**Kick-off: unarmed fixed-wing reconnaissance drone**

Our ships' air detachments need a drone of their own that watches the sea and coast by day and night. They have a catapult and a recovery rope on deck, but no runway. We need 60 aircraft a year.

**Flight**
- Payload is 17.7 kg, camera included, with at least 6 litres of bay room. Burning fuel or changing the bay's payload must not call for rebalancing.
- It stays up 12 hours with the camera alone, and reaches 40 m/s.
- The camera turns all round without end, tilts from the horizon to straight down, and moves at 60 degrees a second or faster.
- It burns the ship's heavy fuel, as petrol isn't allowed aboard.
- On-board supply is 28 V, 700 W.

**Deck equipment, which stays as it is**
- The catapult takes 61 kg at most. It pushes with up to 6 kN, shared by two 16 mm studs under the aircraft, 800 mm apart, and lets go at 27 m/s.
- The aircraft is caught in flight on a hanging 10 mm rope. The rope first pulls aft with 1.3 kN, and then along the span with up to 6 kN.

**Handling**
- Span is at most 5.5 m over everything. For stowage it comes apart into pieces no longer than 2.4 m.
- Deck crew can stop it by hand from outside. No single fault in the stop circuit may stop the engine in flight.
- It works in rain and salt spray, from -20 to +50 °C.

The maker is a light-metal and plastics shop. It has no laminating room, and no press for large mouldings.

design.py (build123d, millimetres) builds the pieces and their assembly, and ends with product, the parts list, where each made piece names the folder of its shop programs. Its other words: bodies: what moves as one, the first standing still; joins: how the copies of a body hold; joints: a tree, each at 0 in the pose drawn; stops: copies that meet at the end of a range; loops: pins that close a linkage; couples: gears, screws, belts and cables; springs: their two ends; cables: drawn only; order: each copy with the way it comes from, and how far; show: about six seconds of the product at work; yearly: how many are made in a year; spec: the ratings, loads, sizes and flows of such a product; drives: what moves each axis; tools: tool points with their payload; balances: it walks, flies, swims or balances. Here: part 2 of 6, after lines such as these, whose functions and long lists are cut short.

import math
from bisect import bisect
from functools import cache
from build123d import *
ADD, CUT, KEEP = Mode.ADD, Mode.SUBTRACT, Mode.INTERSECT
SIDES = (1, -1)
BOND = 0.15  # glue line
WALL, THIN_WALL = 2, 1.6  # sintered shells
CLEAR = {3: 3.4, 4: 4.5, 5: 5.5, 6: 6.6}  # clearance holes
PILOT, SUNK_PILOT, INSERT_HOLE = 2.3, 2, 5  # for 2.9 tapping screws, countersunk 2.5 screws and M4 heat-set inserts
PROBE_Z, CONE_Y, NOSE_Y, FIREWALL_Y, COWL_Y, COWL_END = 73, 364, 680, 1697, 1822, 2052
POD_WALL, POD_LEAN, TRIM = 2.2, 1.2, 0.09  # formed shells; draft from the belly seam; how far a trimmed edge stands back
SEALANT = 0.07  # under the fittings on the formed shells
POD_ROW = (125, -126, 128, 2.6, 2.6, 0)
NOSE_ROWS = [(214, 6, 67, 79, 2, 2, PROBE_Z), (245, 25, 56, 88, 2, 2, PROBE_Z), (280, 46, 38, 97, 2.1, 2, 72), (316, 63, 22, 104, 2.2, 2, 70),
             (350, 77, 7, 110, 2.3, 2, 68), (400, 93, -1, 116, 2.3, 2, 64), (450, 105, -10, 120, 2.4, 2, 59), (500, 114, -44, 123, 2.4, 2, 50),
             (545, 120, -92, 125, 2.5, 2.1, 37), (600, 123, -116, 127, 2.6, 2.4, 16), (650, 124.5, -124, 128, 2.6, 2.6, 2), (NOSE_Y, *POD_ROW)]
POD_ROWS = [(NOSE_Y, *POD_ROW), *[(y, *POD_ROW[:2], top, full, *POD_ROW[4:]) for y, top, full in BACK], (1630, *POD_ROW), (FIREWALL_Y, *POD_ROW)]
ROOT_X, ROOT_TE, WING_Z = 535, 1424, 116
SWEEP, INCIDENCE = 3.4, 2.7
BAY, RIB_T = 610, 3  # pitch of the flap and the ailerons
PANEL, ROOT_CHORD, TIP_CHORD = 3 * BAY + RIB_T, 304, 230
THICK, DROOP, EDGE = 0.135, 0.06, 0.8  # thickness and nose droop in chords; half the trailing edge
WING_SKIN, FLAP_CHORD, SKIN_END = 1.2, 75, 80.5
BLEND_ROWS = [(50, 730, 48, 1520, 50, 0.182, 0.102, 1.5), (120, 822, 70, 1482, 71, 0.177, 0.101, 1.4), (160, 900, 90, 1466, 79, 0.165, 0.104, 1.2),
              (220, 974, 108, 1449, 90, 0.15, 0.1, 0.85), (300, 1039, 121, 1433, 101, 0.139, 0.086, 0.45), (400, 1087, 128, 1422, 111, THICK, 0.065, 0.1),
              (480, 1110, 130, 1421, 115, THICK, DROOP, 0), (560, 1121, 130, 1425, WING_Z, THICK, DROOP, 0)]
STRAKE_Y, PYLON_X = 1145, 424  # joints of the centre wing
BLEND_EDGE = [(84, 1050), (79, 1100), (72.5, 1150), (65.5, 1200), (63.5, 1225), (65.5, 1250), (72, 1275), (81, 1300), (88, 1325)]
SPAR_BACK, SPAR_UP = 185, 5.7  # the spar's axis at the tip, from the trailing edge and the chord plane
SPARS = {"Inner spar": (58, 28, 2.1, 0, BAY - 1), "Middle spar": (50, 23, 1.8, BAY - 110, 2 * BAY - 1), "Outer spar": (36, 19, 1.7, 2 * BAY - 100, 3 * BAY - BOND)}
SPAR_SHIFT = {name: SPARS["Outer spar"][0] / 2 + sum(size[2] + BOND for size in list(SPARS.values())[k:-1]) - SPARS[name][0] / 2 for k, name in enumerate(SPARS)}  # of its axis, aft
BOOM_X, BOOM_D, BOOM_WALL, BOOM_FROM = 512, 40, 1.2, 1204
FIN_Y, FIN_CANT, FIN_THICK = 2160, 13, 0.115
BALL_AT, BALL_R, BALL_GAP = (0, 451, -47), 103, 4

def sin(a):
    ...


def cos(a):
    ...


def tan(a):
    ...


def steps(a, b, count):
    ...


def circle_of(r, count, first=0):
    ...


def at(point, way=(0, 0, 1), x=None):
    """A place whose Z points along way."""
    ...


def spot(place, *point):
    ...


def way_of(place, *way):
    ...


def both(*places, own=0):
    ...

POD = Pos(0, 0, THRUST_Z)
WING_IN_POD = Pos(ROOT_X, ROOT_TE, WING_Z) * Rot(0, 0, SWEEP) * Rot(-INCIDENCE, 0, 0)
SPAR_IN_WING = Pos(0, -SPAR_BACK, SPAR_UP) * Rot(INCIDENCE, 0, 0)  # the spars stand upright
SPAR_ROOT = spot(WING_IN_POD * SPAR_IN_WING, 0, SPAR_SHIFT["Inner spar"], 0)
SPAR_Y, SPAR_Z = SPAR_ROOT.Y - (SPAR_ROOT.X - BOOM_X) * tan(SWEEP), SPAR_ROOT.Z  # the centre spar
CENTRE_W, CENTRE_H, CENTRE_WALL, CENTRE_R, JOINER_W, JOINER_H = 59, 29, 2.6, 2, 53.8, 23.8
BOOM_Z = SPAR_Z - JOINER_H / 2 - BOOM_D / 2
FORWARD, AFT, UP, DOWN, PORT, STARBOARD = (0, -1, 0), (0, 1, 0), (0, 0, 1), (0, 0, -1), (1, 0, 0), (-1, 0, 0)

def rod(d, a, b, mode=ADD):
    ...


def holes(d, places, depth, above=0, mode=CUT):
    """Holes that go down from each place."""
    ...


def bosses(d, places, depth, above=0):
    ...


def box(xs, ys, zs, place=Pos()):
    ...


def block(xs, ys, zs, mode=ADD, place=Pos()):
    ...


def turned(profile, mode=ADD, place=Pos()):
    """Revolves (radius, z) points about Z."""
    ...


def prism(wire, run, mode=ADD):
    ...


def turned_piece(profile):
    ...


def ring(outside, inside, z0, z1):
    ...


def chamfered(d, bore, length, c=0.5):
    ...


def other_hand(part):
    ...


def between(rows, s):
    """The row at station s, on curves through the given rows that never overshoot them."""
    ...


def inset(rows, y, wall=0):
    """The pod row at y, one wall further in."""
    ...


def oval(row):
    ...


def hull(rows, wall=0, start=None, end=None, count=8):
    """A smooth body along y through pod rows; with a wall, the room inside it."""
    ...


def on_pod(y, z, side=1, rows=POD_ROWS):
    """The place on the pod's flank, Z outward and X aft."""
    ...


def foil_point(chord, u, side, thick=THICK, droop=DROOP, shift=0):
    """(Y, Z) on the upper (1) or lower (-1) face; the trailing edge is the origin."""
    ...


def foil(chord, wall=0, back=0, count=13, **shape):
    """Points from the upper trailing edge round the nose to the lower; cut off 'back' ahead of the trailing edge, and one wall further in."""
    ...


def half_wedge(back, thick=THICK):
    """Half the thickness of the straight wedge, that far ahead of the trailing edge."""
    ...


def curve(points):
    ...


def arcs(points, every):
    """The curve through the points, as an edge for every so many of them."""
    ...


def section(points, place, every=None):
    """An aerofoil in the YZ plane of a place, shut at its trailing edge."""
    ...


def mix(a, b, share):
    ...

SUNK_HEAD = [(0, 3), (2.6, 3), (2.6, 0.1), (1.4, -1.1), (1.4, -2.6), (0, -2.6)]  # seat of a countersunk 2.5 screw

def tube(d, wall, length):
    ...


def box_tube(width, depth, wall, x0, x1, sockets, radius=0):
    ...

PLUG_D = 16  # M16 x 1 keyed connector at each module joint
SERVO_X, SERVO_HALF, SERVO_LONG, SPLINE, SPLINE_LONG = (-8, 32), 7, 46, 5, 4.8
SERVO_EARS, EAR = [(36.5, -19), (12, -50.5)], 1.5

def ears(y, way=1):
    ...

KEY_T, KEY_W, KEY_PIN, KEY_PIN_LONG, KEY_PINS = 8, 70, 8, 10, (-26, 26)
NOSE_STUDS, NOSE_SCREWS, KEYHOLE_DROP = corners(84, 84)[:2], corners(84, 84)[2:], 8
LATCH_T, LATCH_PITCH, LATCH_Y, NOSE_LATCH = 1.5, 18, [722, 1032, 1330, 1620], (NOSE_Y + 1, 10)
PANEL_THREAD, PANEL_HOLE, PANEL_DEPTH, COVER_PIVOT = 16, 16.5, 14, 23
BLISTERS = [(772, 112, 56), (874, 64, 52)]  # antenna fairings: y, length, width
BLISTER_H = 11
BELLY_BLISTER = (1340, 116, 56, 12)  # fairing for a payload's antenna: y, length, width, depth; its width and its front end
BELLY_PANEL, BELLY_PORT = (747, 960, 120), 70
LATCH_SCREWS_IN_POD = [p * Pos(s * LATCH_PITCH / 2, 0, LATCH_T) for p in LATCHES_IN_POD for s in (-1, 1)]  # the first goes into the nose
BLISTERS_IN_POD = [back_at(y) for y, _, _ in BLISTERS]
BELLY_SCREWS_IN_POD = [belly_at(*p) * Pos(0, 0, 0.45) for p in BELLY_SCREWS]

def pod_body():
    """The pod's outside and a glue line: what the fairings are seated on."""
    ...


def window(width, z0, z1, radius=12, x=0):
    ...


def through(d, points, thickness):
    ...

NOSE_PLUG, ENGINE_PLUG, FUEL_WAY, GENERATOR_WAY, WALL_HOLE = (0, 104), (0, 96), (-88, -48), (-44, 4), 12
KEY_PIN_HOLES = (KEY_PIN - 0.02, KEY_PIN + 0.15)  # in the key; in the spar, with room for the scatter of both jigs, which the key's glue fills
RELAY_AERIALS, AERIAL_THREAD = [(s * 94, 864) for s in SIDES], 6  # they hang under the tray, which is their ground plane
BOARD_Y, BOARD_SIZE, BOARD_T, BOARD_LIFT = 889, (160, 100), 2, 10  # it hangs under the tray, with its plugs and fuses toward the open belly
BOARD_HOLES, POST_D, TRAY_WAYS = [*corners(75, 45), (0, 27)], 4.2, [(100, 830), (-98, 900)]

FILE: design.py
def make_relay_aerial():
    return turned_piece([(0, -8), (AERIAL_THREAD / 2, -8), (AERIAL_THREAD / 2, 0), (5, 0), (5, 14), (4, 18), (4, 52), (2.5, 55), (0, 55)])


def make_damper():
    with BuildPart() as damper:
        turned([(0, 0), (5, 0), (5, 8), (1.5, 8), (1.5, 14), (0, 14)])
        holes(3, [at((0, 0, 0), DOWN)], 5)
    return damper.part


def make_power_board():
    with BuildPart() as board:
        with BuildSketch():
            RectangleRounded(*BOARD_SIZE, 3)
        extrude(amount=BOARD_T)
        through(3.2, BOARD_HOLES, BOARD_T)
    return board.part


def panel_unit(flange, top):
    """A round socket or button with an M16 x 1 shank, on a gasket."""
    r = PANEL_THREAD / 2
    return turned_piece([(0, -PANEL_DEPTH), (r, -PANEL_DEPTH), (r, 2 * SEALANT), (flange / 2, 2 * SEALANT), (flange / 2, 1.5), (6, 1.5), (5, top), (0, top)])


def make_socket_cover():
    """A rubber flap, held by one screw ahead of its socket."""
    with BuildPart() as cover:
        with BuildSketch(Plane.XY.offset(2 * SEALANT)):
            with BuildLine():
                lean = math.degrees(math.asin((15 - 5) / COVER_PIVOT))
                nose, tail = [(-COVER_PIVOT - 5 * sin(lean), s * 5 * cos(lean)) for s in SIDES], [(-15 * sin(lean), s * 15 * cos(lean)) for s in SIDES]
                ThreePointArc(nose[0], (-COVER_PIVOT - 5, 0), nose[1])
                Line(nose[1], tail[1])
                ThreePointArc(tail[1], (15, 0), tail[0])
                Line(tail[0], nose[0])
            make_face()
        extrude(amount=4.5 - 2 * SEALANT)
        fillet(cover.faces().sort_by(Axis.Z)[-1].edges(), 1.8)
        holes(21, [Pos(0, 0, 2.4)], 3)
        holes(3.2, [Pos(-COVER_PIVOT, 0, 5)], 6)
    return cover.part


def make_side_plate():
    with BuildPart() as plate:
        with BuildSketch():
            RectangleRounded(52, 28, 6)
        extrude(amount=LATCH_T)
    return plate.part


def blister(index):
    _, length, width = BLISTERS[index]
    with BuildPart() as piece:
        with BuildSketch(Plane.XY.offset(-8)):
            SlotOverall(length, width)
        extrude(amount=8 + BLISTER_H)
        fillet(piece.faces().sort_by(Axis.Z)[-1].edges(), 8)
        holes(36, [Pos(0, 0, BLISTER_H - WALL)], 20)
        add(pod_body().moved(BLISTERS_IN_POD[index].inverse()), mode=CUT)
    return piece.part


def make_front_blister():
    return blister(0)


def make_rear_blister():
    return blister(1)


def make_satellite_antenna():
    return turned_piece([(0, 0.8), (15, 0.8), (17, 3), (17, BLISTER_H - WALL), (0, BLISTER_H - WALL)])


def belly_layer(out):
    """The belly, that much fuller."""
    return Solid.extrude(Face(oval(inset(POD_ROWS, NOSE_Y, -out))), (0, FIREWALL_Y - NOSE_Y, 0))


def make_belly_blister():
    y, length, width, depth = BELLY_BLISTER

    def dome(wall):
        with BuildPart() as body:
            with BuildSketch(Plane.XY.offset(POD_ROW[1] - depth + wall)):
                with Locations((0, y)):
                    SlotOverall(length - 2 * depth - wall, width - 2 * depth - wall, rotation=90)
            with BuildSketch(Plane.XY.offset(POD_ROW[1] + 4)):
                with Locations((0, y)):
                    SlotOverall(length + 8 - 3 * wall, width + 8 - 3 * wall, rotation=90)
            loft(ruled=True)
            fillet(body.faces().sort_by(Axis.Z)[0].edges(), 8 - wall)
        return body.part

    with BuildPart() as piece:
        add(dome(0))
        add([dome(THIN_WALL), belly_layer(0.05)], mode=CUT)
    return piece.part


PANEL_H, PANEL_MIDDLE = 8.5, sum(BELLY_PANEL[:2]) / 2


def make_belly_panel():
    """The air inlet's slots and the filter behind them"""
    y0, y1, width = BELLY_PANEL
    floor = Plane.XY.offset(POD_ROW[1] - 20)
    with BuildPart() as room:
        with BuildSketch(floor):
            add(window(width - 8, y0 + 4, y1 - 4, 20))
        extrude(amount=50)
        add(belly_layer(PANEL_H - WALL), mode=KEEP)
        holes(9, BELLY_SCREWS_IN_POD, 20, 5)
    with BuildPart() as panel:
        with BuildSketch(floor):
            add(window(width, y0, y1, 24))
            with Locations(*[(0, PANEL_MIDDLE + y) for y in steps(-32, 32, 9)]):
                SlotOverall(BELLY_PORT, 4, mode=CUT)
        extrude(amount=50)
        add(belly_layer(PANEL_H), mode=KEEP)
        add(belly_layer(0.05), mode=CUT)
        add(room.part, mode=CUT)
        holes(PILOT, BELLY_SCREWS_IN_POD, 10)
    return panel.part


def make_air_filter():
    with BuildPart() as mat:
        block((-42, 42), (PANEL_MIDDLE - 42, PANEL_MIDDLE + 42), (POD_ROW[1] - 20, -100))
        add(belly_layer(PANEL_H - WALL - 0.05), mode=KEEP)
        add(belly_layer(0.05), mode=CUT)
    return mat.part


# ---- Nose
# The static holes, the trim weights and the wall that keeps spray from the battery and the avionics
PROBE_D, PROBE_WALL, PITOT_D, PROBE_FROM, PROBE_TO, CONE_SOLID = 7, 0.5, 5, 78, 250, 262
STATIC_Y, STATIC_HOLE, STATIC_Z, CHAMBER = 135, 1, PROBE_Z - 7, 5  # the gap round the pitot tube leads static pressure to a chamber in the cone
PITOT_END, NIPPLE_D, NIPPLE_LONG = CONE_SOLID + 14, 2.9, 25
CONE_SPIGOT = 8
CONE_SCREWS_IN_POD = [on_pod(CONE_Y + CONE_SPIGOT / 2, 57, s, NOSE_ROWS) * Pos(0, 0, -1.1) for s in SIDES]
# The trim weights bring the empty aircraft's centre of mass ahead of the neutral point
WEIGHT_T, WEIGHTS, WEIGHT_Y, WEIGHT_SCREWS, HOSE_WAY, HOSE_WAY_D = 8, 3, CONE_Y + CONE_SPIGOT, [(s * 42, 66) for s in SIDES], (0, 78), 14
WEIGHT_ROOM, WEIGHT_STATION = 12, 340  # they lie so far inside the cone's skin at that station, which clears the ball
WEIGHT_SCREWS_IN_POD = [at((x, WEIGHT_Y, z), FORWARD) for x, z in WEIGHT_SCREWS]
SPRAY_WALL_Y, SPRAY_WAYS = 574, [(-24, 102), (58, 88)]
DECK_Z, DECK_T = 129, 4  # turret deck, above the ball's centre
DECK_POST_X, DECK_POST_Y = 38, (-26, 66)
DECK_POSTS = [(s * DECK_POST_X, y) for s in SIDES for y in DECK_POST_Y]
# Two ribs along the roof tie the deck's posts to the nose's walls, and a rib runs from each post down the flank. The air-data hoses pass under the port ones
DECK_RIB_T, DECK_RIB_Z, DECK_RIB_R, DECK_RIB_DEPTHS, DECK_RIB_WAY = 3, 88, 30, (21, 26), (403, 85)
DECK_SCREWS_IN_POD = [Pos(x, BALL_AT[1] + y, BALL_AT[2] + DECK_Z + DECK_T + 8) for x, y in DECK_POSTS]
NOSE_SCREWS_IN_POD = [at((x, NOSE_Y, z), AFT) for x, z in NOSE_STUDS + NOSE_SCREWS]
NOSE_PAD_Y, NOSE_PIP_Y = 271, 456


@cache
def nose_body(wall=0):
    return hull(NOSE_ROWS, wall, CONE_Y - 2 * bool(wall), NOSE_Y + 2 * bool(wall), 14)


def cone_spigot(wall):
    return Solid.extrude(Face(oval(inset(NOSE_ROWS, CONE_Y - 1, wall))), (0, CONE_SPIGOT + 1, 0))


def ball_socket():
    return Solid.make_sphere(BALL_R + BALL_GAP).moved(Pos(BALL_AT) * Rot(0, 0, 90))


def make_nose_cone():
    with BuildPart() as cover:  # the oval cover under the tip
        with BuildSketch(Plane.XY.offset(PROBE_Z - 12)):
            with Locations((0, NOSE_PAD_Y)):
                Ellipse(11, 19)
        extrude(amount=-40)
        add(hull(NOSE_ROWS, -1.2, 240, 300, 4), mode=KEEP)
    with BuildPart() as room:
        add(hull(NOSE_ROWS, WALL, CONE_SOLID, CONE_Y - 4, 5))
        prism(oval(inset(NOSE_ROWS, CONE_Y - 5, 2 * WALL - 1)), (0, CONE_SPIGOT + 7, 0))
        holes(7, CONE_SCREWS_IN_POD, 12)
    with BuildPart() as cone:
        add(hull(NOSE_ROWS, 0, end=CONE_Y))
        add([cone_spigot(WALL + BOND), cover.part])
        add([room.part, ball_socket()], mode=CUT)
        rod(PROBE_D + 2 * BOND, (0, 200, PROBE_Z), (0, PROBE_TO, PROBE_Z), CUT)
        rod(16, (0, PROBE_TO, PROBE_Z - 3), (0, PROBE_TO + CHAMBER, PROBE_Z - 3), CUT)
        for d, z in ((PITOT_D, PROBE_Z), (NIPPLE_D, STATIC_Z)):
            rod(d + 2 * BOND, (0, PROBE_TO + 1, z), (0, CONE_SOLID + 2, z), CUT)
        holes(SUNK_PILOT, CONE_SCREWS_IN_POD, 13)
    return cone.part


def deck_ribs():
    half = DECK_RIB_T / 2
    with BuildPart() as ribs:
        for post, depth in zip(DECK_POST_Y, DECK_RIB_DEPTHS):
            y = BALL_AT[1] + post
            block((-130, 130), (y - half, y + half), (-130, 132))
            opening = window(2 * (inset(NOSE_ROWS, y)[1] - depth), -200, DECK_RIB_Z, DECK_RIB_R)
            extrude(opening.moved(at((0, y, 0), FORWARD, PORT)), amount=DECK_RIB_T, both=True, mode=CUT)
            holes(WALL_HOLE, [at((SPRAY_WAYS[1][0], y, SPRAY_WAYS[1][1]), FORWARD)], DECK_RIB_T, DECK_RIB_T)
        block((-DECK_POST_X, DECK_POST_X), (WEIGHT_Y, SPRAY_WALL_Y), (0, 132), CUT)
        for s in SIDES:
            block((s * DECK_POST_X - half, s * DECK_POST_X + half), (WEIGHT_Y, SPRAY_WALL_Y + WALL), (DECK_RIB_Z, 132))
        holes(HOSE_WAY_D, [at((DECK_POST_X, *DECK_RIB_WAY), PORT)], DECK_RIB_T, DECK_RIB_T)
    return ribs.part


def make_nose_shell():
    latches, (_, _, floor, *_), top = both(LATCH_SCREWS_IN_POD[0]), inset(NOSE_ROWS, SPRAY_WALL_Y), inset(NOSE_ROWS, NOSE_PIP_Y)[3]
    with BuildPart() as room:
        add(nose_body(WALL))
        with BuildPart(mode=CUT):  # rear flange
            block((-130, 130), (NOSE_Y - 4, NOSE_Y + 4), (-130, 132))
            prism(oval(inset(POD_ROWS, NOSE_Y, 12)).moved(Pos(0, -6, 0)), (0, 12, 0), CUT)
        for ys in ((CONE_Y - 3, WEIGHT_Y + 3), (SPRAY_WALL_Y, SPRAY_WALL_Y + WALL)):
            block((-130, 130), ys, (-130, 132), CUT)
        holes(13, WEIGHT_SCREWS_IN_POD, 11)
        holes(16, NOSE_SCREWS_IN_POD, 14, 3)
        holes(9, latches, 14)
        holes(14, DECK_SCREWS_IN_POD, 8, 40)
        add(deck_ribs(), mode=CUT)
    with BuildPart() as shell:
        add(nose_body())
        turned([(0, -1.5), (4, -1.5), (4, 4), (2.5, 6), (0, 6)], place=Pos(0, NOSE_PIP_Y, top))
        add(room.part, mode=CUT)
        add(cone_spigot(WALL), mode=CUT)
        add(ball_socket(), mode=CUT)
        holes(INSERT_HOLE, NOSE_SCREWS_IN_POD, 10, 1)
        holes(INSERT_HOLE + 1, WEIGHT_SCREWS_IN_POD, 12)
        holes(HOSE_WAY_D, [at((HOSE_WAY[0], WEIGHT_Y, HOSE_WAY[1]), FORWARD)], 4)
        holes(WALL_HOLE, [at((x, SPRAY_WALL_Y, z), FORWARD) for x, z in SPRAY_WAYS], WALL)
        holes(4, [Pos(0, SPRAY_WALL_Y - 2.5, floor)], 3, 6)  # drain
        holes(PILOT, latches, 12)
        holes(CLEAR[4], DECK_SCREWS_IN_POD, 9)
        holes(8, DECK_SCREWS_IN_POD, 0, 40)
        for screw in CONE_SCREWS_IN_POD:
            turned(SUNK_HEAD, CUT, screw)
        holes(2.8, CONE_SCREWS_IN_POD, 6)
    return shell.part


def make_trim_weight():
    """X is port and Y is up. The stack is reached by taking off the cone."""
    with BuildPart() as weight:
        extrude(Face(oval((0, *inset(NOSE_ROWS, WEIGHT_STATION, WEIGHT_ROOM)[1:])).moved(Rot(-90, 0, 0))), amount=WEIGHT_T, dir=UP)
        through(6, WEIGHT_SCREWS, WEIGHT_T)
        through(HOSE_WAY_D, [HOSE_WAY], WEIGHT_T)
    return weight.part


STATIC_HOLES = [at((*p, STATIC_Y - PROBE_FROM), (*p, 0)) for p in circle_of(PROBE_D / 2, 4)]


def make_probe_sleeve():
    with BuildPart() as sleeve:
        turned(ring(PROBE_D, PROBE_D - 2 * PROBE_WALL, 0, PROBE_TO - PROBE_FROM))
        holes(STATIC_HOLE, STATIC_HOLES, 1, 1)
    return sleeve.part


def make_probe_bush():
    return tube(PROBE_D - 2 * PROBE_WALL - 0.1, 0.4, 12)


def make_pitot_tube():
    return tube(PITOT_D, 1, PITOT_END)


def make_hose_nipple():
    return tube(NIPPLE_D, 0.5, NIPPLE_LONG)


# ================================================================ Centre wing
# Spars, joiners and their bolts
SPAR_HALF, JOINER_IN, JOINER_OUT = 486, 378, 125
LAUNCH_X, LAUNCH_Z, LAUNCH_W, LAUNCH_T = 400, 107, 12, 4  # the strip that lies on the catapult's carriage
STUD_Y, STUD_D, STUD_H, STRIP_END, STRIP_SCREW_Y = 1157, 16, 10, 1400, (1275, 1345)
SPAR_FOOT, STRIP_FROM = SPAR_Z - CENTRE_H / 2, SPAR_Y + CENTRE_W / 2 + 0.5
FITTING_T = SPAR_FOOT - LAUNCH_Z + LAUNCH_T
WING_BOLTS, KEY_HOLE = [(113, s * 12) for s in SIDES], 12  # the holes in the skin over the bolts are taped for flight
LOOM_AT = (-151, 8.5)  # the wing's plug lies behind the spar
PYLON_END, ROOT_WALL = 1472, 1.8
# Pylon rows, from the boom's axis
PYLON_ROWS = [(1128, 3, 22, 30, 2, 2, 27), (1142, 12, 10, 34, 2.2, 2.2, 26), (1160, 18, -5, 36, 2.6, 2.4, 22), (1185, 21.5, -20, 36, 3, 2.4, 14),
              (1235, 23, -28, 34, 3, 2.4, 4), (1330, 23, -26, 30, 2.6, 2.3, 0), (1420, 22.5, -23, 23, 2.1, 2.1, 0), (PYLON_END, 21.8, -21.6, 21.6, 2, 2, 0)]
BOOM_END = FIN_Y
# The tail's leads end in a plug in the boom's front cap. It mates with a floating socket in the pylon as the boom slides home, inboard of the bolts
BOOM_PLUG_X, BOOM_PLUG_D, BOOM_SOCKET_D, BOOM_WALL_T, BOOM_CAP_T = -9, 9, 13, 4, 10
BOOM_PLUG_IN_BOOM = at((BOOM_PLUG_X, BOOM_FROM, 0), FORWARD, PORT)
# Two bolts clamp the top of each boom to its joiner, metal on metal: their heads lie on the flat of a saddle, a closed liner that is glued into the tube and keeps it round
BOOM_BOLT_Y, SADDLE_Z, HEAD_WAY = (-8, 18), 11, 10
SADDLE_FROM, SADDLE_LONG, SADDLE_D, SADDLE_BORE, SADDLE_R, SADDLE_LEAD = BOOM_FROM + BOOM_CAP_T + 1, 50, BOOM_D - 2 * BOOM_WALL - 0.1, 32, 7, 0.5
JOINER_WAY, BOOM_WINDOW = (SPAR_Y - 28, SPAR_Y + 30), 18  # in the pylon: the joiner's room, and the width of the opening through which the boom meets it
BOOM_BOLTS_IN_BOOM = [at((0, SPAR_Y + y, SADDLE_Z), DOWN) for y in BOOM_BOLT_Y]
JOINER_AT = POD * Pos(BOOM_X, SPAR_Y, SPAR_Z)
ROOT_REACH = (SPAR_ROOT.X - BOOM_X) / cos(SWEEP)  # from the joiner's kink to the outer panel


def blend_section(x, wall):
    _, nose_y, nose_z, tail_y, tail_z, thick, droop, shift = between(BLEND_ROWS, x)
    nose_y += wall * (between(BLEND_ROWS, x + 1)[1] - between(BLEND_ROWS, x - 1)[1])  # the swept nose keeps its wall
    pitch = math.degrees(math.atan2(nose_z - tail_z, tail_y - nose_y))
    points = foil((tail_y - nose_y) / cos(pitch), wall, 20 * bool(wall), thick=thick, droop=droop, shift=shift)
    return section(points, Pos(x, tail_y, tail_z) * Rot(-pitch, 0, 0))


@cache
def blend_body(wall=0):
    return Solid.make_loft([blend_section(x, wall) for x in steps(BLEND_ROWS[0][0], BLEND_ROWS[-1][0], 11)])


def blend_part(ys, walls, wall):
    """The part of the root blend between two stations: a shell with a wall at its outer end and at the joint."""
    with BuildPart() as room:
        add(blend_body(wall))
        block((0, PYLON_X - WALL), walls, (-50, 250), KEEP)
    with BuildPart() as piece:
        add(blend_body())
        block((0, PYLON_X), ys, (-50, 250), KEEP)
        add(room.part, mode=CUT)
        add(pod_body(), mode=CUT)
        with BuildSketch(Plane.XY.offset(WING_Z)):
            with BuildLine():
                edge = Spline(*BLEND_EDGE)
                Polyline(edge @ 1, (0, BLEND_EDGE[-1][1]), (0, BLEND_EDGE[0][1]), edge @ 0)
            make_face()
        extrude(amount=60, dir=UP, mode=CUT)
    return piece.part


@cache
def make_port_strake():
    return blend_part((600, STRAKE_Y - BOND), (590, STRAKE_Y - WALL), THIN_WALL)


def spar_way(x0, x1):
    y, z = CENTRE_W / 2 + BOND, CENTRE_H / 2 + BOND
    block((x0, x1), (-y, y), (-z, z), CUT, Pos(0, SPAR_Y, SPAR_Z))

LOOM_WALL_HOLES = [(1280, 128, 16), (1168, 130, 12)]  # y, z and diameter: for the wing's loom and the tail's


def loom_way(x0, x1):
    for y, z, d in LOOM_WALL_HOLES:
        rod(d, (x0, y, z), (x1, y, z), CUT)


FITTING_IN_POD = at((LAUNCH_X, SPAR_Y, SPAR_FOOT), DOWN, AFT)
STRIP_SCREWS_IN_POD = [at((LAUNCH_X, y, LAUNCH_Z - LAUNCH_T), DOWN) for y in STRIP_SCREW_Y]


def fitting_outline(play=0):
    """The origin is the bolt, under the spar; X is aft."""
    ahead, behind = SPAR_Y - STUD_Y, CENTRE_W / 2 + play
    with BuildSketch() as outline:
        with Locations(((behind - ahead) / 2, 0)):
            Rectangle(ahead + behind, LAUNCH_W + 2 * play)
        Circle(10 + play)
        with Locations((-ahead, 0)):
            Circle(9 + play)
        fillet(outline.vertices().filter_by(lambda v: abs(v.Y) > 1 and v.X < behind - 1), 4)
    return outline.sketch


@cache
def make_port_root_panel():
    with BuildPart() as panel:
        add(blend_part((STRAKE_Y, 1600), (STRAKE_Y + WALL, 1610), ROOT_WALL))
        block((LAUNCH_X - LAUNCH_W / 2, LAUNCH_X + LAUNCH_W / 2), (STRIP_FROM, STRIP_END - 4), (LAUNCH_Z, LAUNCH_Z + 6))  # pad for the launch strip
        bosses(LAUNCH_W - 2, [Pos(LAUNCH_X, y, LAUNCH_Z + 9) for y in STRIP_SCREW_Y], 5)
        spar_way(300, PYLON_X + 1)
        loom_way(PYLON_X - 5, PYLON_X + 1)
        extrude(fitting_outline(0.3).moved(FITTING_IN_POD), amount=FITTING_T, dir=DOWN, mode=CUT)
        holes(PILOT, STRIP_SCREWS_IN_POD, 15)
    return panel.part


def mean_z(back):
    """The height of the mean line above the chord plane, in the wedge."""
    return DROOP * back


@cache
def make_port_pylon():
    root = lambda s: Plane(WING_IN_POD * Pos(s, 0, 0) * Rot(0, 90, 0))
    with BuildPart() as room:
        add(blend_body(THIN_WALL))
        block((PYLON_X + WALL, 600), (1000, 1385), (0, 250), KEEP)
        split(bisect_by=root(-3), keep=Keep.BOTTOM)
        block((BOOM_X - 25, BOOM_X + 25), (BOOM_FROM - BOOM_WALL_T, 1500), (0, BOOM_Z + BOOM_D / 2 + WALL), CUT)
    with BuildPart() as pylon:
        add(blend_body())
        block((PYLON_X + BOND, 600), (1000, 1500), (0, 250), KEEP)
        split(bisect_by=root(-0.3), keep=Keep.BOTTOM)
        add(hull(PYLON_ROWS, count=12).moved(Pos(BOOM_X, 0, BOOM_Z)))
        add(room.part, mode=CUT)
        add(hull(PYLON_ROWS, WALL + 0.5, 1150, BOOM_FROM - BOOM_WALL_T - 1, 5).moved(Pos(BOOM_X, 0, BOOM_Z)), mode=CUT)
        rod(BOOM_D + 0.4, (BOOM_X, BOOM_FROM - 0.5, BOOM_Z), (BOOM_X, PYLON_END + 1, BOOM_Z), CUT)
        spar_way(PYLON_X - 1, SPAR_HALF + 2)
        block((SPAR_HALF, 570), JOINER_WAY, (SPAR_Z - JOINER_H / 2 - 0.5, SPAR_Z + JOINER_H / 2 + 0.5), CUT)
        block((BOOM_X - BOOM_WINDOW / 2, BOOM_X + BOOM_WINDOW / 2), (BOOM_FROM - 0.5, JOINER_WAY[1]), (BOOM_Z, SPAR_Z), CUT)
        loom_way(PYLON_X - 1, PYLON_X + 5)
        holes(BOOM_SOCKET_D + 2 * BOND, [Pos(BOOM_X, 0, BOOM_Z) * BOOM_PLUG_IN_BOOM], 0, BOOM_WALL_T + 2)
        rod(20, spot(WING_IN_POD, -24, *LOOM_AT), spot(WING_IN_POD, 1, *LOOM_AT), CUT)
        holes(HEAD_WAY, [Pos(BOOM_X, 0, BOOM_Z) * p for p in BOOM_BOLTS_IN_BOOM], 0, BOOM_D + 5)
    return pylon.part


def make_starboard_strake():
    return other_hand(make_port_strake())


def make_starboard_root_panel():
    return other_hand(make_port_root_panel())


def make_starboard_pylon():
    return other_hand(make_port_pylon())


LAUNCH_HOLES, KEY_HOLES = [at((s * LAUNCH_X, 0, -CENTRE_H / 2), DOWN) for s in SIDES], [Pos(x, 0, CENTRE_H / 2) for x in KEY_PINS]
CENTRE_SOCKETS = [(-SPAR_HALF, 2 - JOINER_IN), (JOINER_IN - 2, SPAR_HALF)]


def make_centre_spar():
    with BuildPart() as spar:
        add(box_tube(CENTRE_W, CENTRE_H, CENTRE_WALL, -SPAR_HALF, SPAR_HALF, CENTRE_SOCKETS, CENTRE_R))
        holes(CLEAR[6], LAUNCH_HOLES, CENTRE_WALL)
        holes(KEY_PIN_HOLES[1], KEY_HOLES, CENTRE_WALL)
    return spar.part


def swept(s, y):
    return s * cos(SWEEP) - y * sin(SWEEP), s * sin(SWEEP) + y * cos(SWEEP)


JOINER_HOLES = {5: [(0, y) for y in BOOM_BOLT_Y], 6: [(LAUNCH_X - BOOM_X, 0), *(swept(ROOT_REACH + s, y) for s, y in WING_BOLTS)]}  # by thread: boom; launch fitting and wing
JOINER_WEB = 3


def joiner_pockets():
    """They widen away from the kink, as the bending falls."""
    with BuildSketch() as pockets:
        Polygon((-9, -15), (-9, 15), (-104, 22), (-104, -22), align=None)
        Polygon(*(swept(s, y) for s, y in ((10, 15), (10, -15), (ROOT_REACH + 10, -15), (ROOT_REACH + 104, -22), (ROOT_REACH + 104, 22), (ROOT_REACH + 10, 15))), align=None)
        fillet([v for v in pockets.vertices() if not 20 < v.X < 100], 7)
    return pockets.sketch


def make_joiner():
    """The origin is the kink, over the boom. Turned over, it serves the other side."""
    h, w, inner, end = JOINER_H / 2, JOINER_W / 2, JOINER_IN - BOOM_X, ROOT_REACH + JOINER_OUT
    with BuildPart() as joiner:
        with BuildSketch():
            Polygon((inner, 1 - w), (inner + 3, -w), (w * tan(SWEEP / 2), -w), swept(end - 3, -w), swept(end, 1 - w), swept(end, w - 1), swept(end - 3, w), (-w * tan(SWEEP / 2), w),
                    (inner + 3, w), (inner, w - 1), align=None)
        extrude(amount=h, both=True)
        for s in SIDES:
            extrude(joiner_pockets().moved(Pos(0, 0, s * JOINER_WEB / 2)), amount=h, dir=(0, 0, s), mode=CUT)
        for d, points in JOINER_HOLES.items():
            holes(d, [Pos(*p, h) for p in points], JOINER_H)
    return joiner.part


def make_launch_fitting():
    """Z = 0 lies on the spar. The catapult's carriage pushes on the stud."""
    with BuildPart() as fitting:
        extrude(fitting_outline(), amount=FITTING_T, dir=UP)
        bosses(STUD_D, [Pos(STUD_Y - SPAR_Y, 0, FITTING_T)], 0, STUD_H)
        through(CLEAR[6], [(0, 0)], FITTING_T)
    return fitting.part


STRIP_HOLES = [(y - STRIP_FROM, 0) for y in STRIP_SCREW_Y]


def make_launch_strip():
    """Z = 0 lies on the wing."""
    length = STRIP_END - STRIP_FROM
    with BuildPart() as strip:
        with BuildSketch():
            with Locations((length / 2, 0)):
                RectangleRounded(length, LAUNCH_W, 3)
        extrude(amount=LAUNCH_T)
        through(CLEAR[3], STRIP_HOLES, LAUNCH_T)
    return strip.part


# ================================================================ Outer wing
# Ribs, nose spar, foam core, hinges, servos, their links and the hatches on top
RIB_S = [k * BAY / 2 for k in range(7)]  # inboard faces; the even ones lie between the surfaces, and the odd ones carry a hinge at their middle
HINGE_D, HINGE_FIT, HINGE_HOLE, BUSH_D, BUSH_LONG = 3, 3.03, 3.6, 5, 12  # the ribs are glued with the rod through them, which sets them in line
LUG_R, LUG_HOLE = 3.2, 3.2
LINK, CRANK, LINK_T, PIN, PIN_LONG, LINK_HOLE = 37, 6.5, 3, 3, 8, 3.03
HINGE_AT = (-FLAP_CHORD, mean_z(FLAP_CHORD))
HINGE_IN_WING = Pos(0, *HINGE_AT) * Rot(-math.degrees(math.atan(DROOP)), 0, 0)
BAYS_IN_WING = [Pos(k * BAY + RIB_T, 0, 0) * HINGE_IN_WING for k in range(3)]  # on the hinge line, at the rib's outboard face
SERVO_IN_BAY = at((9, -LINK, 0), STARBOARD, FORWARD)
HATCH_S, HATCH_BACK, HATCH_D, HATCH_R, HATCH_SCREW = 40, 128, 76, 450, 31
SERVO_SLIDE = 10  # a servo is drawn outboard so far, off its link, and then lifts through the hatch
TIP_SCREWS = [(-163, 1), (-45, 3)]
TIP_LOOM, RIB_WAYS, RIB_HOLE = (-128, 3), [(-154, 8), (-138, 8)], 11
NOSE_SPAR_D, NOSE_SPAR_ENDS = 12, ((0, -296.3, 0.33), (PANEL, -221.2, 0.7))  # the rope strikes and slides on it; it also laps the skins' seam
NOSE_SPAR_IN_WING = at(NOSE_SPAR_ENDS[0], Vector(NOSE_SPAR_ENDS[1]) - Vector(NOSE_SPAR_ENDS[0])) * Pos(0, 0, RIB_T + 0.5)
FLOW_HOLE = 9  # the foam rises through it from bay to bay
# The grille under the port tip, and the panel that it lies in: its ends along the span, its edges ahead of the trailing edge, and its thickness
VENT = [(PANEL - 97 - 18 * row, -156 + 8 * k + 4 * (row % 2)) for row in range(7) for k in range(7) if k != 3 and (row < 5 or k in (1, 2, 4, 6))]
VENT_PANEL_S, VENT_PANEL_BACK, VENT_PANEL_T = (PANEL - 315, PANEL - 50), (98, 165), 0.5
SHAPE = dict(back=SKIN_END, count=15)


def wing_section(s, wall=0, **shape):
    """The outer panel's aerofoil s from its root, as far aft as the skins reach."""
    root, tip = (foil(chord, wall, **(SHAPE | shape)) for chord in (ROOT_CHORD, TIP_CHORD))
    return [(mix(a[0], b[0], s / PANEL), mix(a[1], b[1], s / PANEL)) for a, b in zip(root, tip)]


def skin_point(s, back, side=1):
    chord = mix(ROOT_CHORD, TIP_CHORD, s / PANEL)
    return Vector(s, *foil_point(chord, 1 - back / chord, side))


def hatch_in_wing(bay):
    s = bay * BAY + RIB_T + HATCH_S
    front, middle, rear = (skin_point(s, HATCH_BACK + d) for d in (HATCH_D / 2, 0, -HATCH_D / 2))
    sag = HATCH_D ** 2 / 8 / HATCH_R
    return at(Vector(s, middle.Y, (middle.Z + (front.Z + rear.Z) / 2 + sag) / 2), Vector(1, 0, 0).cross(rear - front), PORT)


HATCHES_IN_WING = [hatch_in_wing(k) for k in range(3)]
HOOK_BOLT_S = (PANEL - 48, PANEL - 20)
SPAR_PLACES = {name: SPAR_IN_WING * Pos(size[3], SPAR_SHIFT[name], 0) for name, size in SPARS.items()}
SPAR_HOLES = {name: [Pos(s - SPARS[name][3], y, SPARS[name][1] / 2) for s, y in points] for name, points in zip(SPARS, (WING_BOLTS, [], [(s, 0) for s in HOOK_BOLT_S]))}
SPAR_BOLTS_IN_WING = [SPAR_PLACES[name] * p for name in SPARS for p in SPAR_HOLES[name]]
UPPER_SKIN_HOLES = [(HATCH_D, HATCHES_IN_WING, 6), (KEY_HOLE, [p * Pos(0, 0, skin_point(p.position.X, -p.position.Y).Z - p.position.Z) for p in SPAR_BOLTS_IN_WING], 5)]
VENT_HOLES = [(4, [at(skin_point(s, -y, -1), DOWN) for s, y in VENT], 3)]


def skin_line(s, side, wall):
    """From the skin's aft edge to the seam at the nose."""
    points = wing_section(s, wall)
    *points, nose = (Vector(s, *p) for p in points[::side][:len(points) // 2 + 1])
    return [*points, nose + Vector(0, 0, side * TRIM)]


def wing_skin(side, openings=()):
    def half(s):
        outer, inner = (skin_line(s, side, wall) for wall in (0, WING_SKIN))
        return Wire([*arcs(outer, 2), Edge.make_line(outer[-1], inner[-1]), *arcs(inner[::-1], 2), Edge.make_line(inner[0], outer[0])])

    with BuildPart() as skin:
        add(Solid.make_loft([half(0), half(PANEL - TRIM)], ruled=True))
        for d, places, depth in openings:
            holes(d, places, depth, 3)
    return skin.part


@cache
def make_port_upper_skin():
    return wing_skin(1, UPPER_SKIN_HOLES)


def make_port_lower_skin():
    return wing_skin(-1, VENT_HOLES)


def vent_panel_in_wing():
    """The lower skin is all but flat here. Z points down, from a bed of sealant."""
    s, back = sum(VENT_PANEL_S) / 2, sum(VENT_PANEL_BACK) / 2
    inner, outer, rear, front = (*(skin_point(end, back, -1) for end in VENT_PANEL_S), *(skin_point(s, edge, -1) for edge in VENT_PANEL_BACK))
    return at(skin_point(s, back, -1), (outer - inner).cross(front - rear), outer - inner) * Pos(0, 0, 0.3)


VENT_PANEL_IN_WING = vent_panel_in_wing()


def make_vent_panel():
    (d, places, _), = VENT_HOLES
    with BuildPart() as panel:
        with BuildSketch():
            RectangleRounded(*(b - a for a, b in (VENT_PANEL_S, VENT_PANEL_BACK)), 4)
        extrude(amount=VENT_PANEL_T)
        through(d, [tuple(spot(VENT_PANEL_IN_WING.inverse() * p))[:2] for p in places], VENT_PANEL_T)
    return panel.part


def make_starboard_upper_skin():
    return other_hand(make_port_upper_skin())


def make_starboard_lower_skin():
    return other_hand(wing_skin(-1))


def spar_at(s):
    """The name of the outermost spar at a rib."""
    return next((name for name, size in SPARS.items() if s < size[4]), "Outer spar")


def flow_hole(s):
    name = spar_at(s)
    return SPAR_SHIFT[name] - SPAR_BACK - SPARS[name][0] / 2 - 11, 3


def rib(index):
    """Lies flat: X is aft and Y is up."""
    s, parting = RIB_S[index], index % 2 == 0
    nose = wing_section(s + RIB_T, WING_SKIN + BOND, back=SKIN_END if parting else 87.5)
    tail = [(-back, mean_z(back) + side * half_wedge(back)) for side, back in ((-1, SKIN_END - 1), (-1, 0), (1, 0), (1, SKIN_END - 1))]
    if parting:
        tail = [(tail[0][0], nose[-1][1]), *tail, (tail[0][0], nose[0][1])]
    name, (flow_y, flow_z) = spar_at(s), flow_hole(s)
    width, depth = (HOOK_TANG_W, HOOK_TANG) if index == 6 else SPARS[name][:2]
    _, seat_y, seat_z = spot(NOSE_SPAR_IN_WING, 0, 0, (s - RIB_T) / way_of(NOSE_SPAR_IN_WING).X + 1)
    room = flow_y - seat_y - 16
    with BuildPart() as piece:
        with BuildSketch():
            with BuildLine():
                add(curve(nose))
                Polyline(nose[-1], *(tail if parting else []), nose[0])
            make_face()
            if not parting:
                with Locations(Pos(HINGE_AT) * Rot(0, 0, -math.degrees(math.atan(DROOP)))):
                    Circle(LUG_R)
                    Rectangle(15, 4.6, align=(Align.MAX, Align.CENTER))
            with Locations(Pos(-SPAR_BACK, SPAR_UP) * Rot(0, 0, INCIDENCE) * Pos(SPAR_SHIFT[name], 0)):
                Rectangle(width + 2 * BOND, depth + 2 * BOND, mode=CUT)
                if index == 1:  # it straddles the spar, which lies close to the lower skin here
                    Rectangle(width + 2 * BOND, depth, align=(Align.CENTER, Align.MAX), mode=CUT)
            if 0 < index < 6:
                with Locations((seat_y, seat_z)):
                    Circle(NOSE_SPAR_D / 2 + BOND, mode=CUT)
                with Locations((seat_y + 4.5, seat_z)):
                    Rectangle(30, 30, align=(Align.MAX, Align.CENTER), mode=CUT)
                with Locations((flow_y - max(room, 0) / 2, flow_z)):
                    SlotCenterToCenter(room, FLOW_HOLE + 2, mode=CUT) if room > 0 else Circle(FLOW_HOLE / 2, mode=CUT)
        extrude(amount=RIB_T)
        through(HINGE_FIT if parting else LUG_HOLE, [HINGE_AT], RIB_T)
        if index == 6:
            through(3, TIP_SCREWS, RIB_T)
            through(14, [TIP_LOOM], RIB_T)
        elif index == 0:
            through(PLUG_D, [LOOM_AT], RIB_T)
        else:
            through(RIB_HOLE, RIB_WAYS, RIB_T)
            through(FLOW_HOLE, [(-110, mean_z(110))], RIB_T)
    return piece.part


def make_root_rib():
    return rib(0)


def make_flap_rib():
    return rib(1)


def make_inner_hinge_rib():
    return rib(2)


def make_middle_rib():
    return rib(3)


def make_outer_hinge_rib():
    return rib(4)


def make_aileron_rib():
    return rib(5)


def make_tip_rib():
    return rib(6)


OUTER_LONG = SPARS["Outer spar"][4] - SPARS["Outer spar"][3]
SPAR_SOCKETS = dict(zip(SPARS, ([(0, JOINER_OUT + 2)], [], [(OUTER_LONG - 60, OUTER_LONG)])))


def spar(name):
    width, depth, wall, start, end = SPARS[name]
    with BuildPart() as piece:
        add(box_tube(width, depth, wall, 0, end - start, SPAR_SOCKETS[name]))
        if SPAR_HOLES[name]:
            holes(CLEAR[6], SPAR_HOLES[name], wall)
    return piece.part


def make_inner_spar():
    return spar("Inner spar")


def make_middle_spar():
    return spar("Middle spar")


def make_outer_spar():
    return spar("Outer spar")


def make_nose_spar():
    return tube(NOSE_SPAR_D, 1, PANEL - 2 * RIB_T)


CORE_END, CORE_BACK, SERVO_ROOM, CABLE_GROOVE = PANEL - 215, 92, 90, (-162, -130)


@cache
def make_port_core():
    """Keeps the skins from wrinkling. It rises in the open wing, under a mould lid with the upper skin's curve, and is looked over before that skin is glued on.
    The lid carries the dams at its rear and its outer end, and the formers for the servos' rooms, the cable groove and the bolts; they all lift out with it."""
    gap = 0.05
    with BuildPart() as core:
        add(Solid.make_loft([section(wing_section(s, WING_SKIN + gap, back=CORE_BACK), Pos(s, 0, 0)) for s in (RIB_T + gap, CORE_END)], ruled=True))
        add([box((s - gap, s + RIB_T + gap), (-310, 0), (-30, 40)) for s in RIB_S[1:6]], mode=CUT)
        for s in RIB_S[1:6]:
            rod(FLOW_HOLE - 1, (s - 1, *flow_hole(s)), (s + RIB_T + 1, *flow_hole(s)))
        for name, (width, depth, _, start, end) in SPARS.items():
            block((-gap, end - start + gap), (-width / 2 - gap, width / 2 + gap), (-40, depth / 2 + gap), CUT, SPAR_PLACES[name])
        holes(NOSE_SPAR_D + 2 * gap, [NOSE_SPAR_IN_WING], 5, PANEL)
        prism(Wire.make_polygon([spot(NOSE_SPAR_IN_WING) + Vector(-5, y, z) for y, z in ((4, -20), (4, 20), (-20, 20), (-20, -20))]), way_of(NOSE_SPAR_IN_WING) * PANEL, CUT)
        block((0, PANEL), CABLE_GROOVE, (0, 40), CUT)
        add([box((s - 1, s + SERVO_ROOM), (-178, 0), (-30, 40)) for s in RIB_S[:6:2]], mode=CUT)
        holes(KEY_HOLE, SPAR_BOLTS_IN_WING[:2], 1, 20)
    return core.part


WEB_T, WEB_H, WEB_AHEAD, WEB_FROM = 1.5, 19.95, 11.1, 16  # ahead of the hinge line; it leaves a way for the link
WEB_LONG, MIDDLE_HINGE, LUG_WAY = BAY - RIB_T - WEB_FROM - 0.5, (BAY - RIB_T) / 2, 8
WEB_HOLE = at((MIDDLE_HINGE - WEB_FROM, WEB_T / 2, 0), AFT)


def make_rear_web():
    """Joins the skins' aft edges, which makes the panel a closed box against twist."""
    with BuildPart() as web:
        block((0, WEB_LONG), (-WEB_T / 2, WEB_T / 2), (-WEB_H / 2, WEB_H / 2))
        holes(LUG_WAY, [WEB_HOLE], WEB_T)
    return web.part


ROD_LEAD = 1


def wire(length):
    return turned_piece([(0, 0), *chamfered(HINGE_D, 0, length, ROD_LEAD)[1:]])


def make_wing_hinge_rod():
    return wire(PANEL)


# Control surfaces: X along the hinge, Y aft, Z up. An extruded section, whose barrel guides the rod, with a plug at each end
PLUG_T, END_PLUG_T, PLUG_TONGUE, END_GAP, BARREL, BARREL_BORE = 14, 3, 10, 0.5, 5.4, 3.3
FLAP_SECTION = (FLAP_CHORD, half_wedge(FLAP_CHORD) - 0.3, 24, 1)  # chord, nose radius, web, wall
# A flap grows 0.03 a degree more than its bay. A finger of the servo tray holds its inner end, and the outer end has room for 80 degrees
FLAP_GROWTH, FINGER_X, FINGER_R = 2.5, (10.5, 12.5), 5.5
FLAP_LONG = BAY - RIB_T - END_GAP - PLUG_T - END_PLUG_T - FLAP_GROWTH
HORN_T, HORN_X, HORN_TAIL, HORN_W, PIN_HOLE = 5, LINK_T + END_GAP, 20, 5, PIN - 0.02


def wedge(chord, nose, wall=0):
    """A round nose about the origin and two flats to the trailing edge; with a wall, the room inside."""
    lean = math.degrees(math.asin((nose - EDGE) / chord))
    r, tail = nose - wall, chord if not wall else (nose - wall - 0.9) / sin(lean)
    top, end = (r * sin(lean), r * cos(lean)), (tail, (r - tail * sin(lean)) / cos(lean))
    low = lambda p: (p[0], -p[1])
    return Face(Wire([Edge.make_three_point_arc(top, (-r, 0), low(top)), Edge.make_line(low(top), low(end)), Edge.make_line(low(end), end), Edge.make_line(end, top)]))


def cells(chord, nose, web, wall, play=0, ys=(-100, 100)):
    with BuildSketch() as rooms:
        add(wedge(chord, nose, wall + play))
        with Locations((0, 0), (web, 0)):
            Rectangle(wall + 2 * play, 3 * nose, mode=CUT)
        Circle(BARREL / 2 + play, mode=CUT)
        with Locations((sum(ys) / 2, 0)):
            Rectangle(ys[1] - ys[0], 3 * nose, mode=KEEP)
    return rooms.sketch


def lug_ways(shape, xs):
    """Where a hole in the nose lets a hinge lug in."""
    return [at((x, -shape[1], 0), FORWARD) for x in xs], shape[1] + LUG_R + 0.4


def surface(shape, length, lug_way, xs):
    with BuildPart() as piece:
        with BuildSketch(Plane.YZ) as profile:
            add(wedge(*shape[:2]))
            add(cells(*shape), mode=CUT)
            fillet(profile.vertices().filter_by(lambda v: abs(v.X + shape[3] / 2) < 0.01), 0.6)
            Circle(BARREL_BORE / 2, mode=CUT)
        extrude(amount=length)
        holes(lug_way, *lug_ways(shape, xs), 1)
    return piece.part


def surface_plug(shape, thickness):
    """X = 0 is the outer face."""
    with BuildPart() as plug:
        with BuildSketch(Plane.YZ):
            add(wedge(*shape[:2]))
        extrude(amount=thickness)
        with BuildSketch(Plane.YZ.offset(thickness)):
            add(cells(*shape, BOND, (0, shape[2] + 10)))
        extrude(amount=PLUG_TONGUE)
        rod(BARREL_BORE, (0, 0, 0), (thickness, 0, 0), CUT)
    return plug.part


def surface_crank(shape, grooved):
    """The link lies in a recess, and the horn's tail in a slot behind it."""
    with BuildPart() as plug:
        add(surface_plug(shape, PLUG_T))
        block((-1, HORN_X), (-15, 7), (-15, 15), CUT)
        block((-1, HORN_X + HORN_T + 0.05), (-15, 4), (-15, 15), CUT)
        block((-1, HORN_X + HORN_T + 0.05), (0, HORN_TAIL + 0.3), (-HORN_W / 2 - 0.1, HORN_W / 2 + 0.1), CUT)
        if grooved:
            with BuildSketch(Plane.YZ.offset(FINGER_X[0] - END_GAP - 0.2)):
                Rectangle(15, 30, align=(Align.MAX, Align.CENTER))
                Circle(FINGER_R, mode=CUT)
            extrude(amount=FINGER_X[1] - FINGER_X[0] + 0.4, mode=CUT)
            extrude(Plane.YZ.offset(WALL) * cells(*shape, 0.6, (shape[2] + 12, 100)), amount=PLUG_T, dir=PORT, mode=CUT)  # cored
    return plug.part


FLAP_LUG_WAY = (14, [MIDDLE_HINGE - END_GAP - PLUG_T])


def make_flap():
    return surface(FLAP_SECTION, FLAP_LONG, *FLAP_LUG_WAY)


def make_flap_crank():
    return surface_crank(FLAP_SECTION, True)


def make_flap_plug():
    return surface_plug(FLAP_SECTION, END_PLUG_T)


def make_horn():
    """Turns on the hinge rod, and carries the link's pin. X is up, and its tail points along Y."""
    with BuildPart() as horn:
        with BuildSketch() as outline:
            with Locations((CRANK / 2, 0)):
                SlotCenterToCenter(CRANK, 6)
            with Locations((0, HORN_TAIL / 2)):
                Rectangle(HORN_W, HORN_TAIL)
            fillet(outline.vertices().filter_by(lambda v: v.Y > HORN_TAIL - 1), 1)
        extrude(amount=HORN_T)
        through(HINGE_FIT, [(0, 0)], HORN_T)
        through(PIN_HOLE, [(CRANK, 0)], HORN_T)
    return horn.part


def make_hinge_bush():
    return turned_piece(ring(BUSH_D, HINGE_FIT, 0, BUSH_LONG))


def make_link():
    with BuildPart() as link:
        with BuildSketch() as outline:
            with Locations((0, 0), (LINK, 0)):
                Circle(3)
            with Locations((LINK / 2, 0)):
                Rectangle(LINK, 3.6)
            fillet(outline.vertices().filter_by(lambda v: abs(abs(v.Y) - 1.8) < 0.01), 2)
        extrude(amount=LINK_T)
        through(LINK_HOLE, [(0, 0), (LINK, 0)], LINK_T)
    return link.part


ARM_T = 4
ARM_SOCKET = SPLINE - 0.02  # pressed onto the servo's output


def make_servo_arm():
    with BuildPart() as arm:
        with BuildSketch():
            Circle(4.8)
            with Locations((CRANK / 2, 0)):
                SlotCenterToCenter(CRANK, 6)
            RegularPolygon(ARM_SOCKET / 2, 6, major_radius=False, rotation=30, mode=CUT)
        extrude(amount=ARM_T)
        through(PIN_HOLE, [(CRANK, 0)], ARM_T)
    return arm.part


EARS_IN_BAY = [SERVO_IN_BAY * p for p in ears(-EAR)]


@cache
def make_port_servo_tray():
    """In a bay's frame; it is glued to the lower skin and the rib. The outboard ear lies on a loose spacer, so that the servo can slide."""
    skin = lambda ahead: -(half_wedge(FLAP_CHORD + ahead) - WING_SKIN - BOND / 2)
    with BuildPart() as piece:
        with BuildSketch(Plane.YZ.offset(BOND / 2)):
            Polygon((-28, -SERVO_HALF), (-78, -SERVO_HALF), (-78, -10), (-62, skin(62) + 0.5), (-28, skin(28)), align=None)
        extrude(amount=65)
        with BuildSketch(Plane.YZ.offset(FINGER_X[0])):
            Polygon((-28.5, -SERVO_HALF), (-28.5, skin(28.5)), (-7, skin(7)), (-6, -3), (-14, -3), (-27, -SERVO_HALF), align=None)
        extrude(amount=FINGER_X[1] - FINGER_X[0])
        block((0, 3), (-80, -66), (-15, 0), CUT)  # room for the wing's plug
        bosses(7, EARS_IN_BAY[:1], SERVO_HALF + 1 - EAR)
        holes(PILOT, EARS_IN_BAY, 11.8)
    return piece.part


def make_starboard_servo_tray():
    return other_hand(make_port_servo_tray())


def hatch_shell(d, top, bottom):
    """A round patch of the upper skin's curve, between two depths."""
    with BuildPart() as patch:
        rod(2 * (HATCH_R - top), (-d, 0, -HATCH_R), (d, 0, -HATCH_R))
        rod(2 * (HATCH_R - bottom), (-d, 0, -HATCH_R), (d, 0, -HATCH_R), CUT)
        rod(d, (0, 0, -20), (0, 0, 5), KEEP)
    return patch.part


HATCH_T, HATCH_LEDGE = WING_SKIN + 0.38, 2.5
HATCH_SCREWS = [Pos(0, 0, -HATCH_R) * Rot(s * math.degrees(HATCH_SCREW / HATCH_R), 0, 0) * Pos(0, 0, HATCH_R) for s in SIDES]


def make_hatch_ring():
    """Its inboard side is flat, over the link, and cut back for the rib. Turned round, it serves the other wing."""
    with BuildPart() as piece:
        add(hatch_shell(HATCH_D + 11, HATCH_T + 1, HATCH_T + 8))  # stiffener
        block((0, 50), (-34, 34), (-20, 5), KEEP)
        add(hatch_shell(HATCH_D + 10, HATCH_T + 0.5, HATCH_T + 5.3))  # rim
        block((-22, 50), (-50, 50), (-20, 5), KEEP)
        add(hatch_shell(HATCH_D + 12, HATCH_T, HATCH_T + 2.2))  # flange
        block((0.4 - HATCH_S, 50), (-39.6, 39.6), (-20, 5), KEEP)
        rod(HATCH_D - 2 * HATCH_LEDGE, (0, 0, -20), (0, 0, 5), CUT)
        block((0, 26), (-26.5, 26.5), (-20, 5), CUT)  # for the servo's corner
        for screw in HATCH_SCREWS:
            out = math.copysign(7, screw.position.Y)
            bosses(6.4, [screw * Pos(0, 0, -HATCH_T - 0.05)], 6)
            block((-3.1, 3.1), sorted((0, out)), (-HATCH_T - 5.5, -HATCH_T - 0.15), place=screw)
        holes(SUNK_PILOT, HATCH_SCREWS, 9)
    return piece.part


def make_servo_hatch():
    with BuildPart() as hatch:
        add(hatch_shell(HATCH_D - 0.8, 0, HATCH_T))
        for screw in HATCH_SCREWS:
            turned(SUNK_HEAD, CUT, screw)
    return hatch.part


# ---- Wing tip and recovery hook. The hook's frame: the spar's end, X outboard, Y aft
# The tang, the throat and the sprung latch
HOOK_T, TANG_X, PRONG_Y = 7, (-58, 20), -57.5
HOOK_TANG_W, HOOK_TANG = (size - 2 * SPARS["Outer spar"][2] for size in SPARS["Outer spar"][:2])  # it fills the spar, and tapers in the wing tip
# The 10 mm rope slides out along the leading edge, past the latch, and wedges in a short throat that tapers to less than its diameter
THROAT_MOUTH, THROAT_END, THROAT_R, THROAT_VEE = (0, -51), (15, -42), 4.5, 6.5
ROPE_SEAT = 3  # it is first gripped so far from the throat's end
THROAT_IN_HOOK = at((*THROAT_END, 0), UP, Vector(THROAT_END) - Vector(THROAT_MOUTH))
THROAT_LONG = math.dist(THROAT_MOUTH, THROAT_END)
TANG_TAPER, HOOK_R, SHANK_R = 6, 3.4, 7  # where the tang begins to narrow; the outline's corners, and the one that the rope's pull opens
HOOK_BACK = [(12, HOOK_TANG_W / 2), (26, 11), (48, -18), (48, -44), (16, -72)]  # the outboard edge leaves a neck of 28 behind the throat
SHANK_CORNER = (9, -HOOK_TANG_W / 2)
HOOK_OUTLINE = [(TANG_X[0], HOOK_TANG_W / 2), *HOOK_BACK, (-26, -73), (-37, -66), (-27, PRONG_Y), (6, PRONG_Y), tuple(spot(THROAT_IN_HOOK, 0, -THROAT_R, 0))[:2]]
HOOK_OUTLINE += [tuple(spot(THROAT_IN_HOOK, 0, THROAT_R, 0))[:2], (0, -44.5), SHANK_CORNER, (TANG_X[0], -HOOK_TANG_W / 2)]
TANG_OUTLINE = [(TANG_X[0], -HOOK_TANG_W / 2), (-1, -HOOK_TANG_W / 2), (TANG_X[1], -HOOK_TANG / 2), (TANG_X[1], HOOK_TANG / 2), (TANG_TAPER, HOOK_TANG_W / 2), (TANG_X[0], HOOK_TANG_W / 2)]
LATCH_PIVOT, LATCH_SHUT, LATCH_ARM, LATCH_STOP, HOOK_LATCH_T, SPRING_HOLE = (-22, -65), 60, 20, 5.2, 2, 12
STOP_PIN, STOP_HOLE, LATCH_SLOT = 2, 2.03, 2.4
SLOT_SHORT = math.degrees((LATCH_SLOT - STOP_HOLE) / 2 / LATCH_STOP)  # the wide slot's ends still meet the pin at the ends of the swing
SPRING_LONG, LATCH_SHOULDER = 3, 6  # the coil grows to 3.2 as it is wound, and stays free under the pivot's head
HOOK_IN_WING = SPAR_IN_WING * Pos(PANEL, 0, 0)
LIGHT_IN_TIP = at((37.5, -100, 3), (cos(32), 0, -sin(32)), AFT)
TIP_SCREW_SEAT = 11


def hook_outline():
    with BuildSketch() as outline:
        Polygon(*HOOK_OUTLINE[::-1], align=None)
        fillet(outline.vertices().filter_by(lambda v: v.X > -40 and min(math.dist(p, (v.X, v.Y)) for p in (THROAT_END, SHANK_CORNER)) > THROAT_R + 1), HOOK_R)
        fillet(outline.vertices().sort_by_distance(SHANK_CORNER)[0], SHANK_R)
        with Locations(THROAT_END):
            Circle(THROAT_R, mode=CUT)
    return outline.sketch
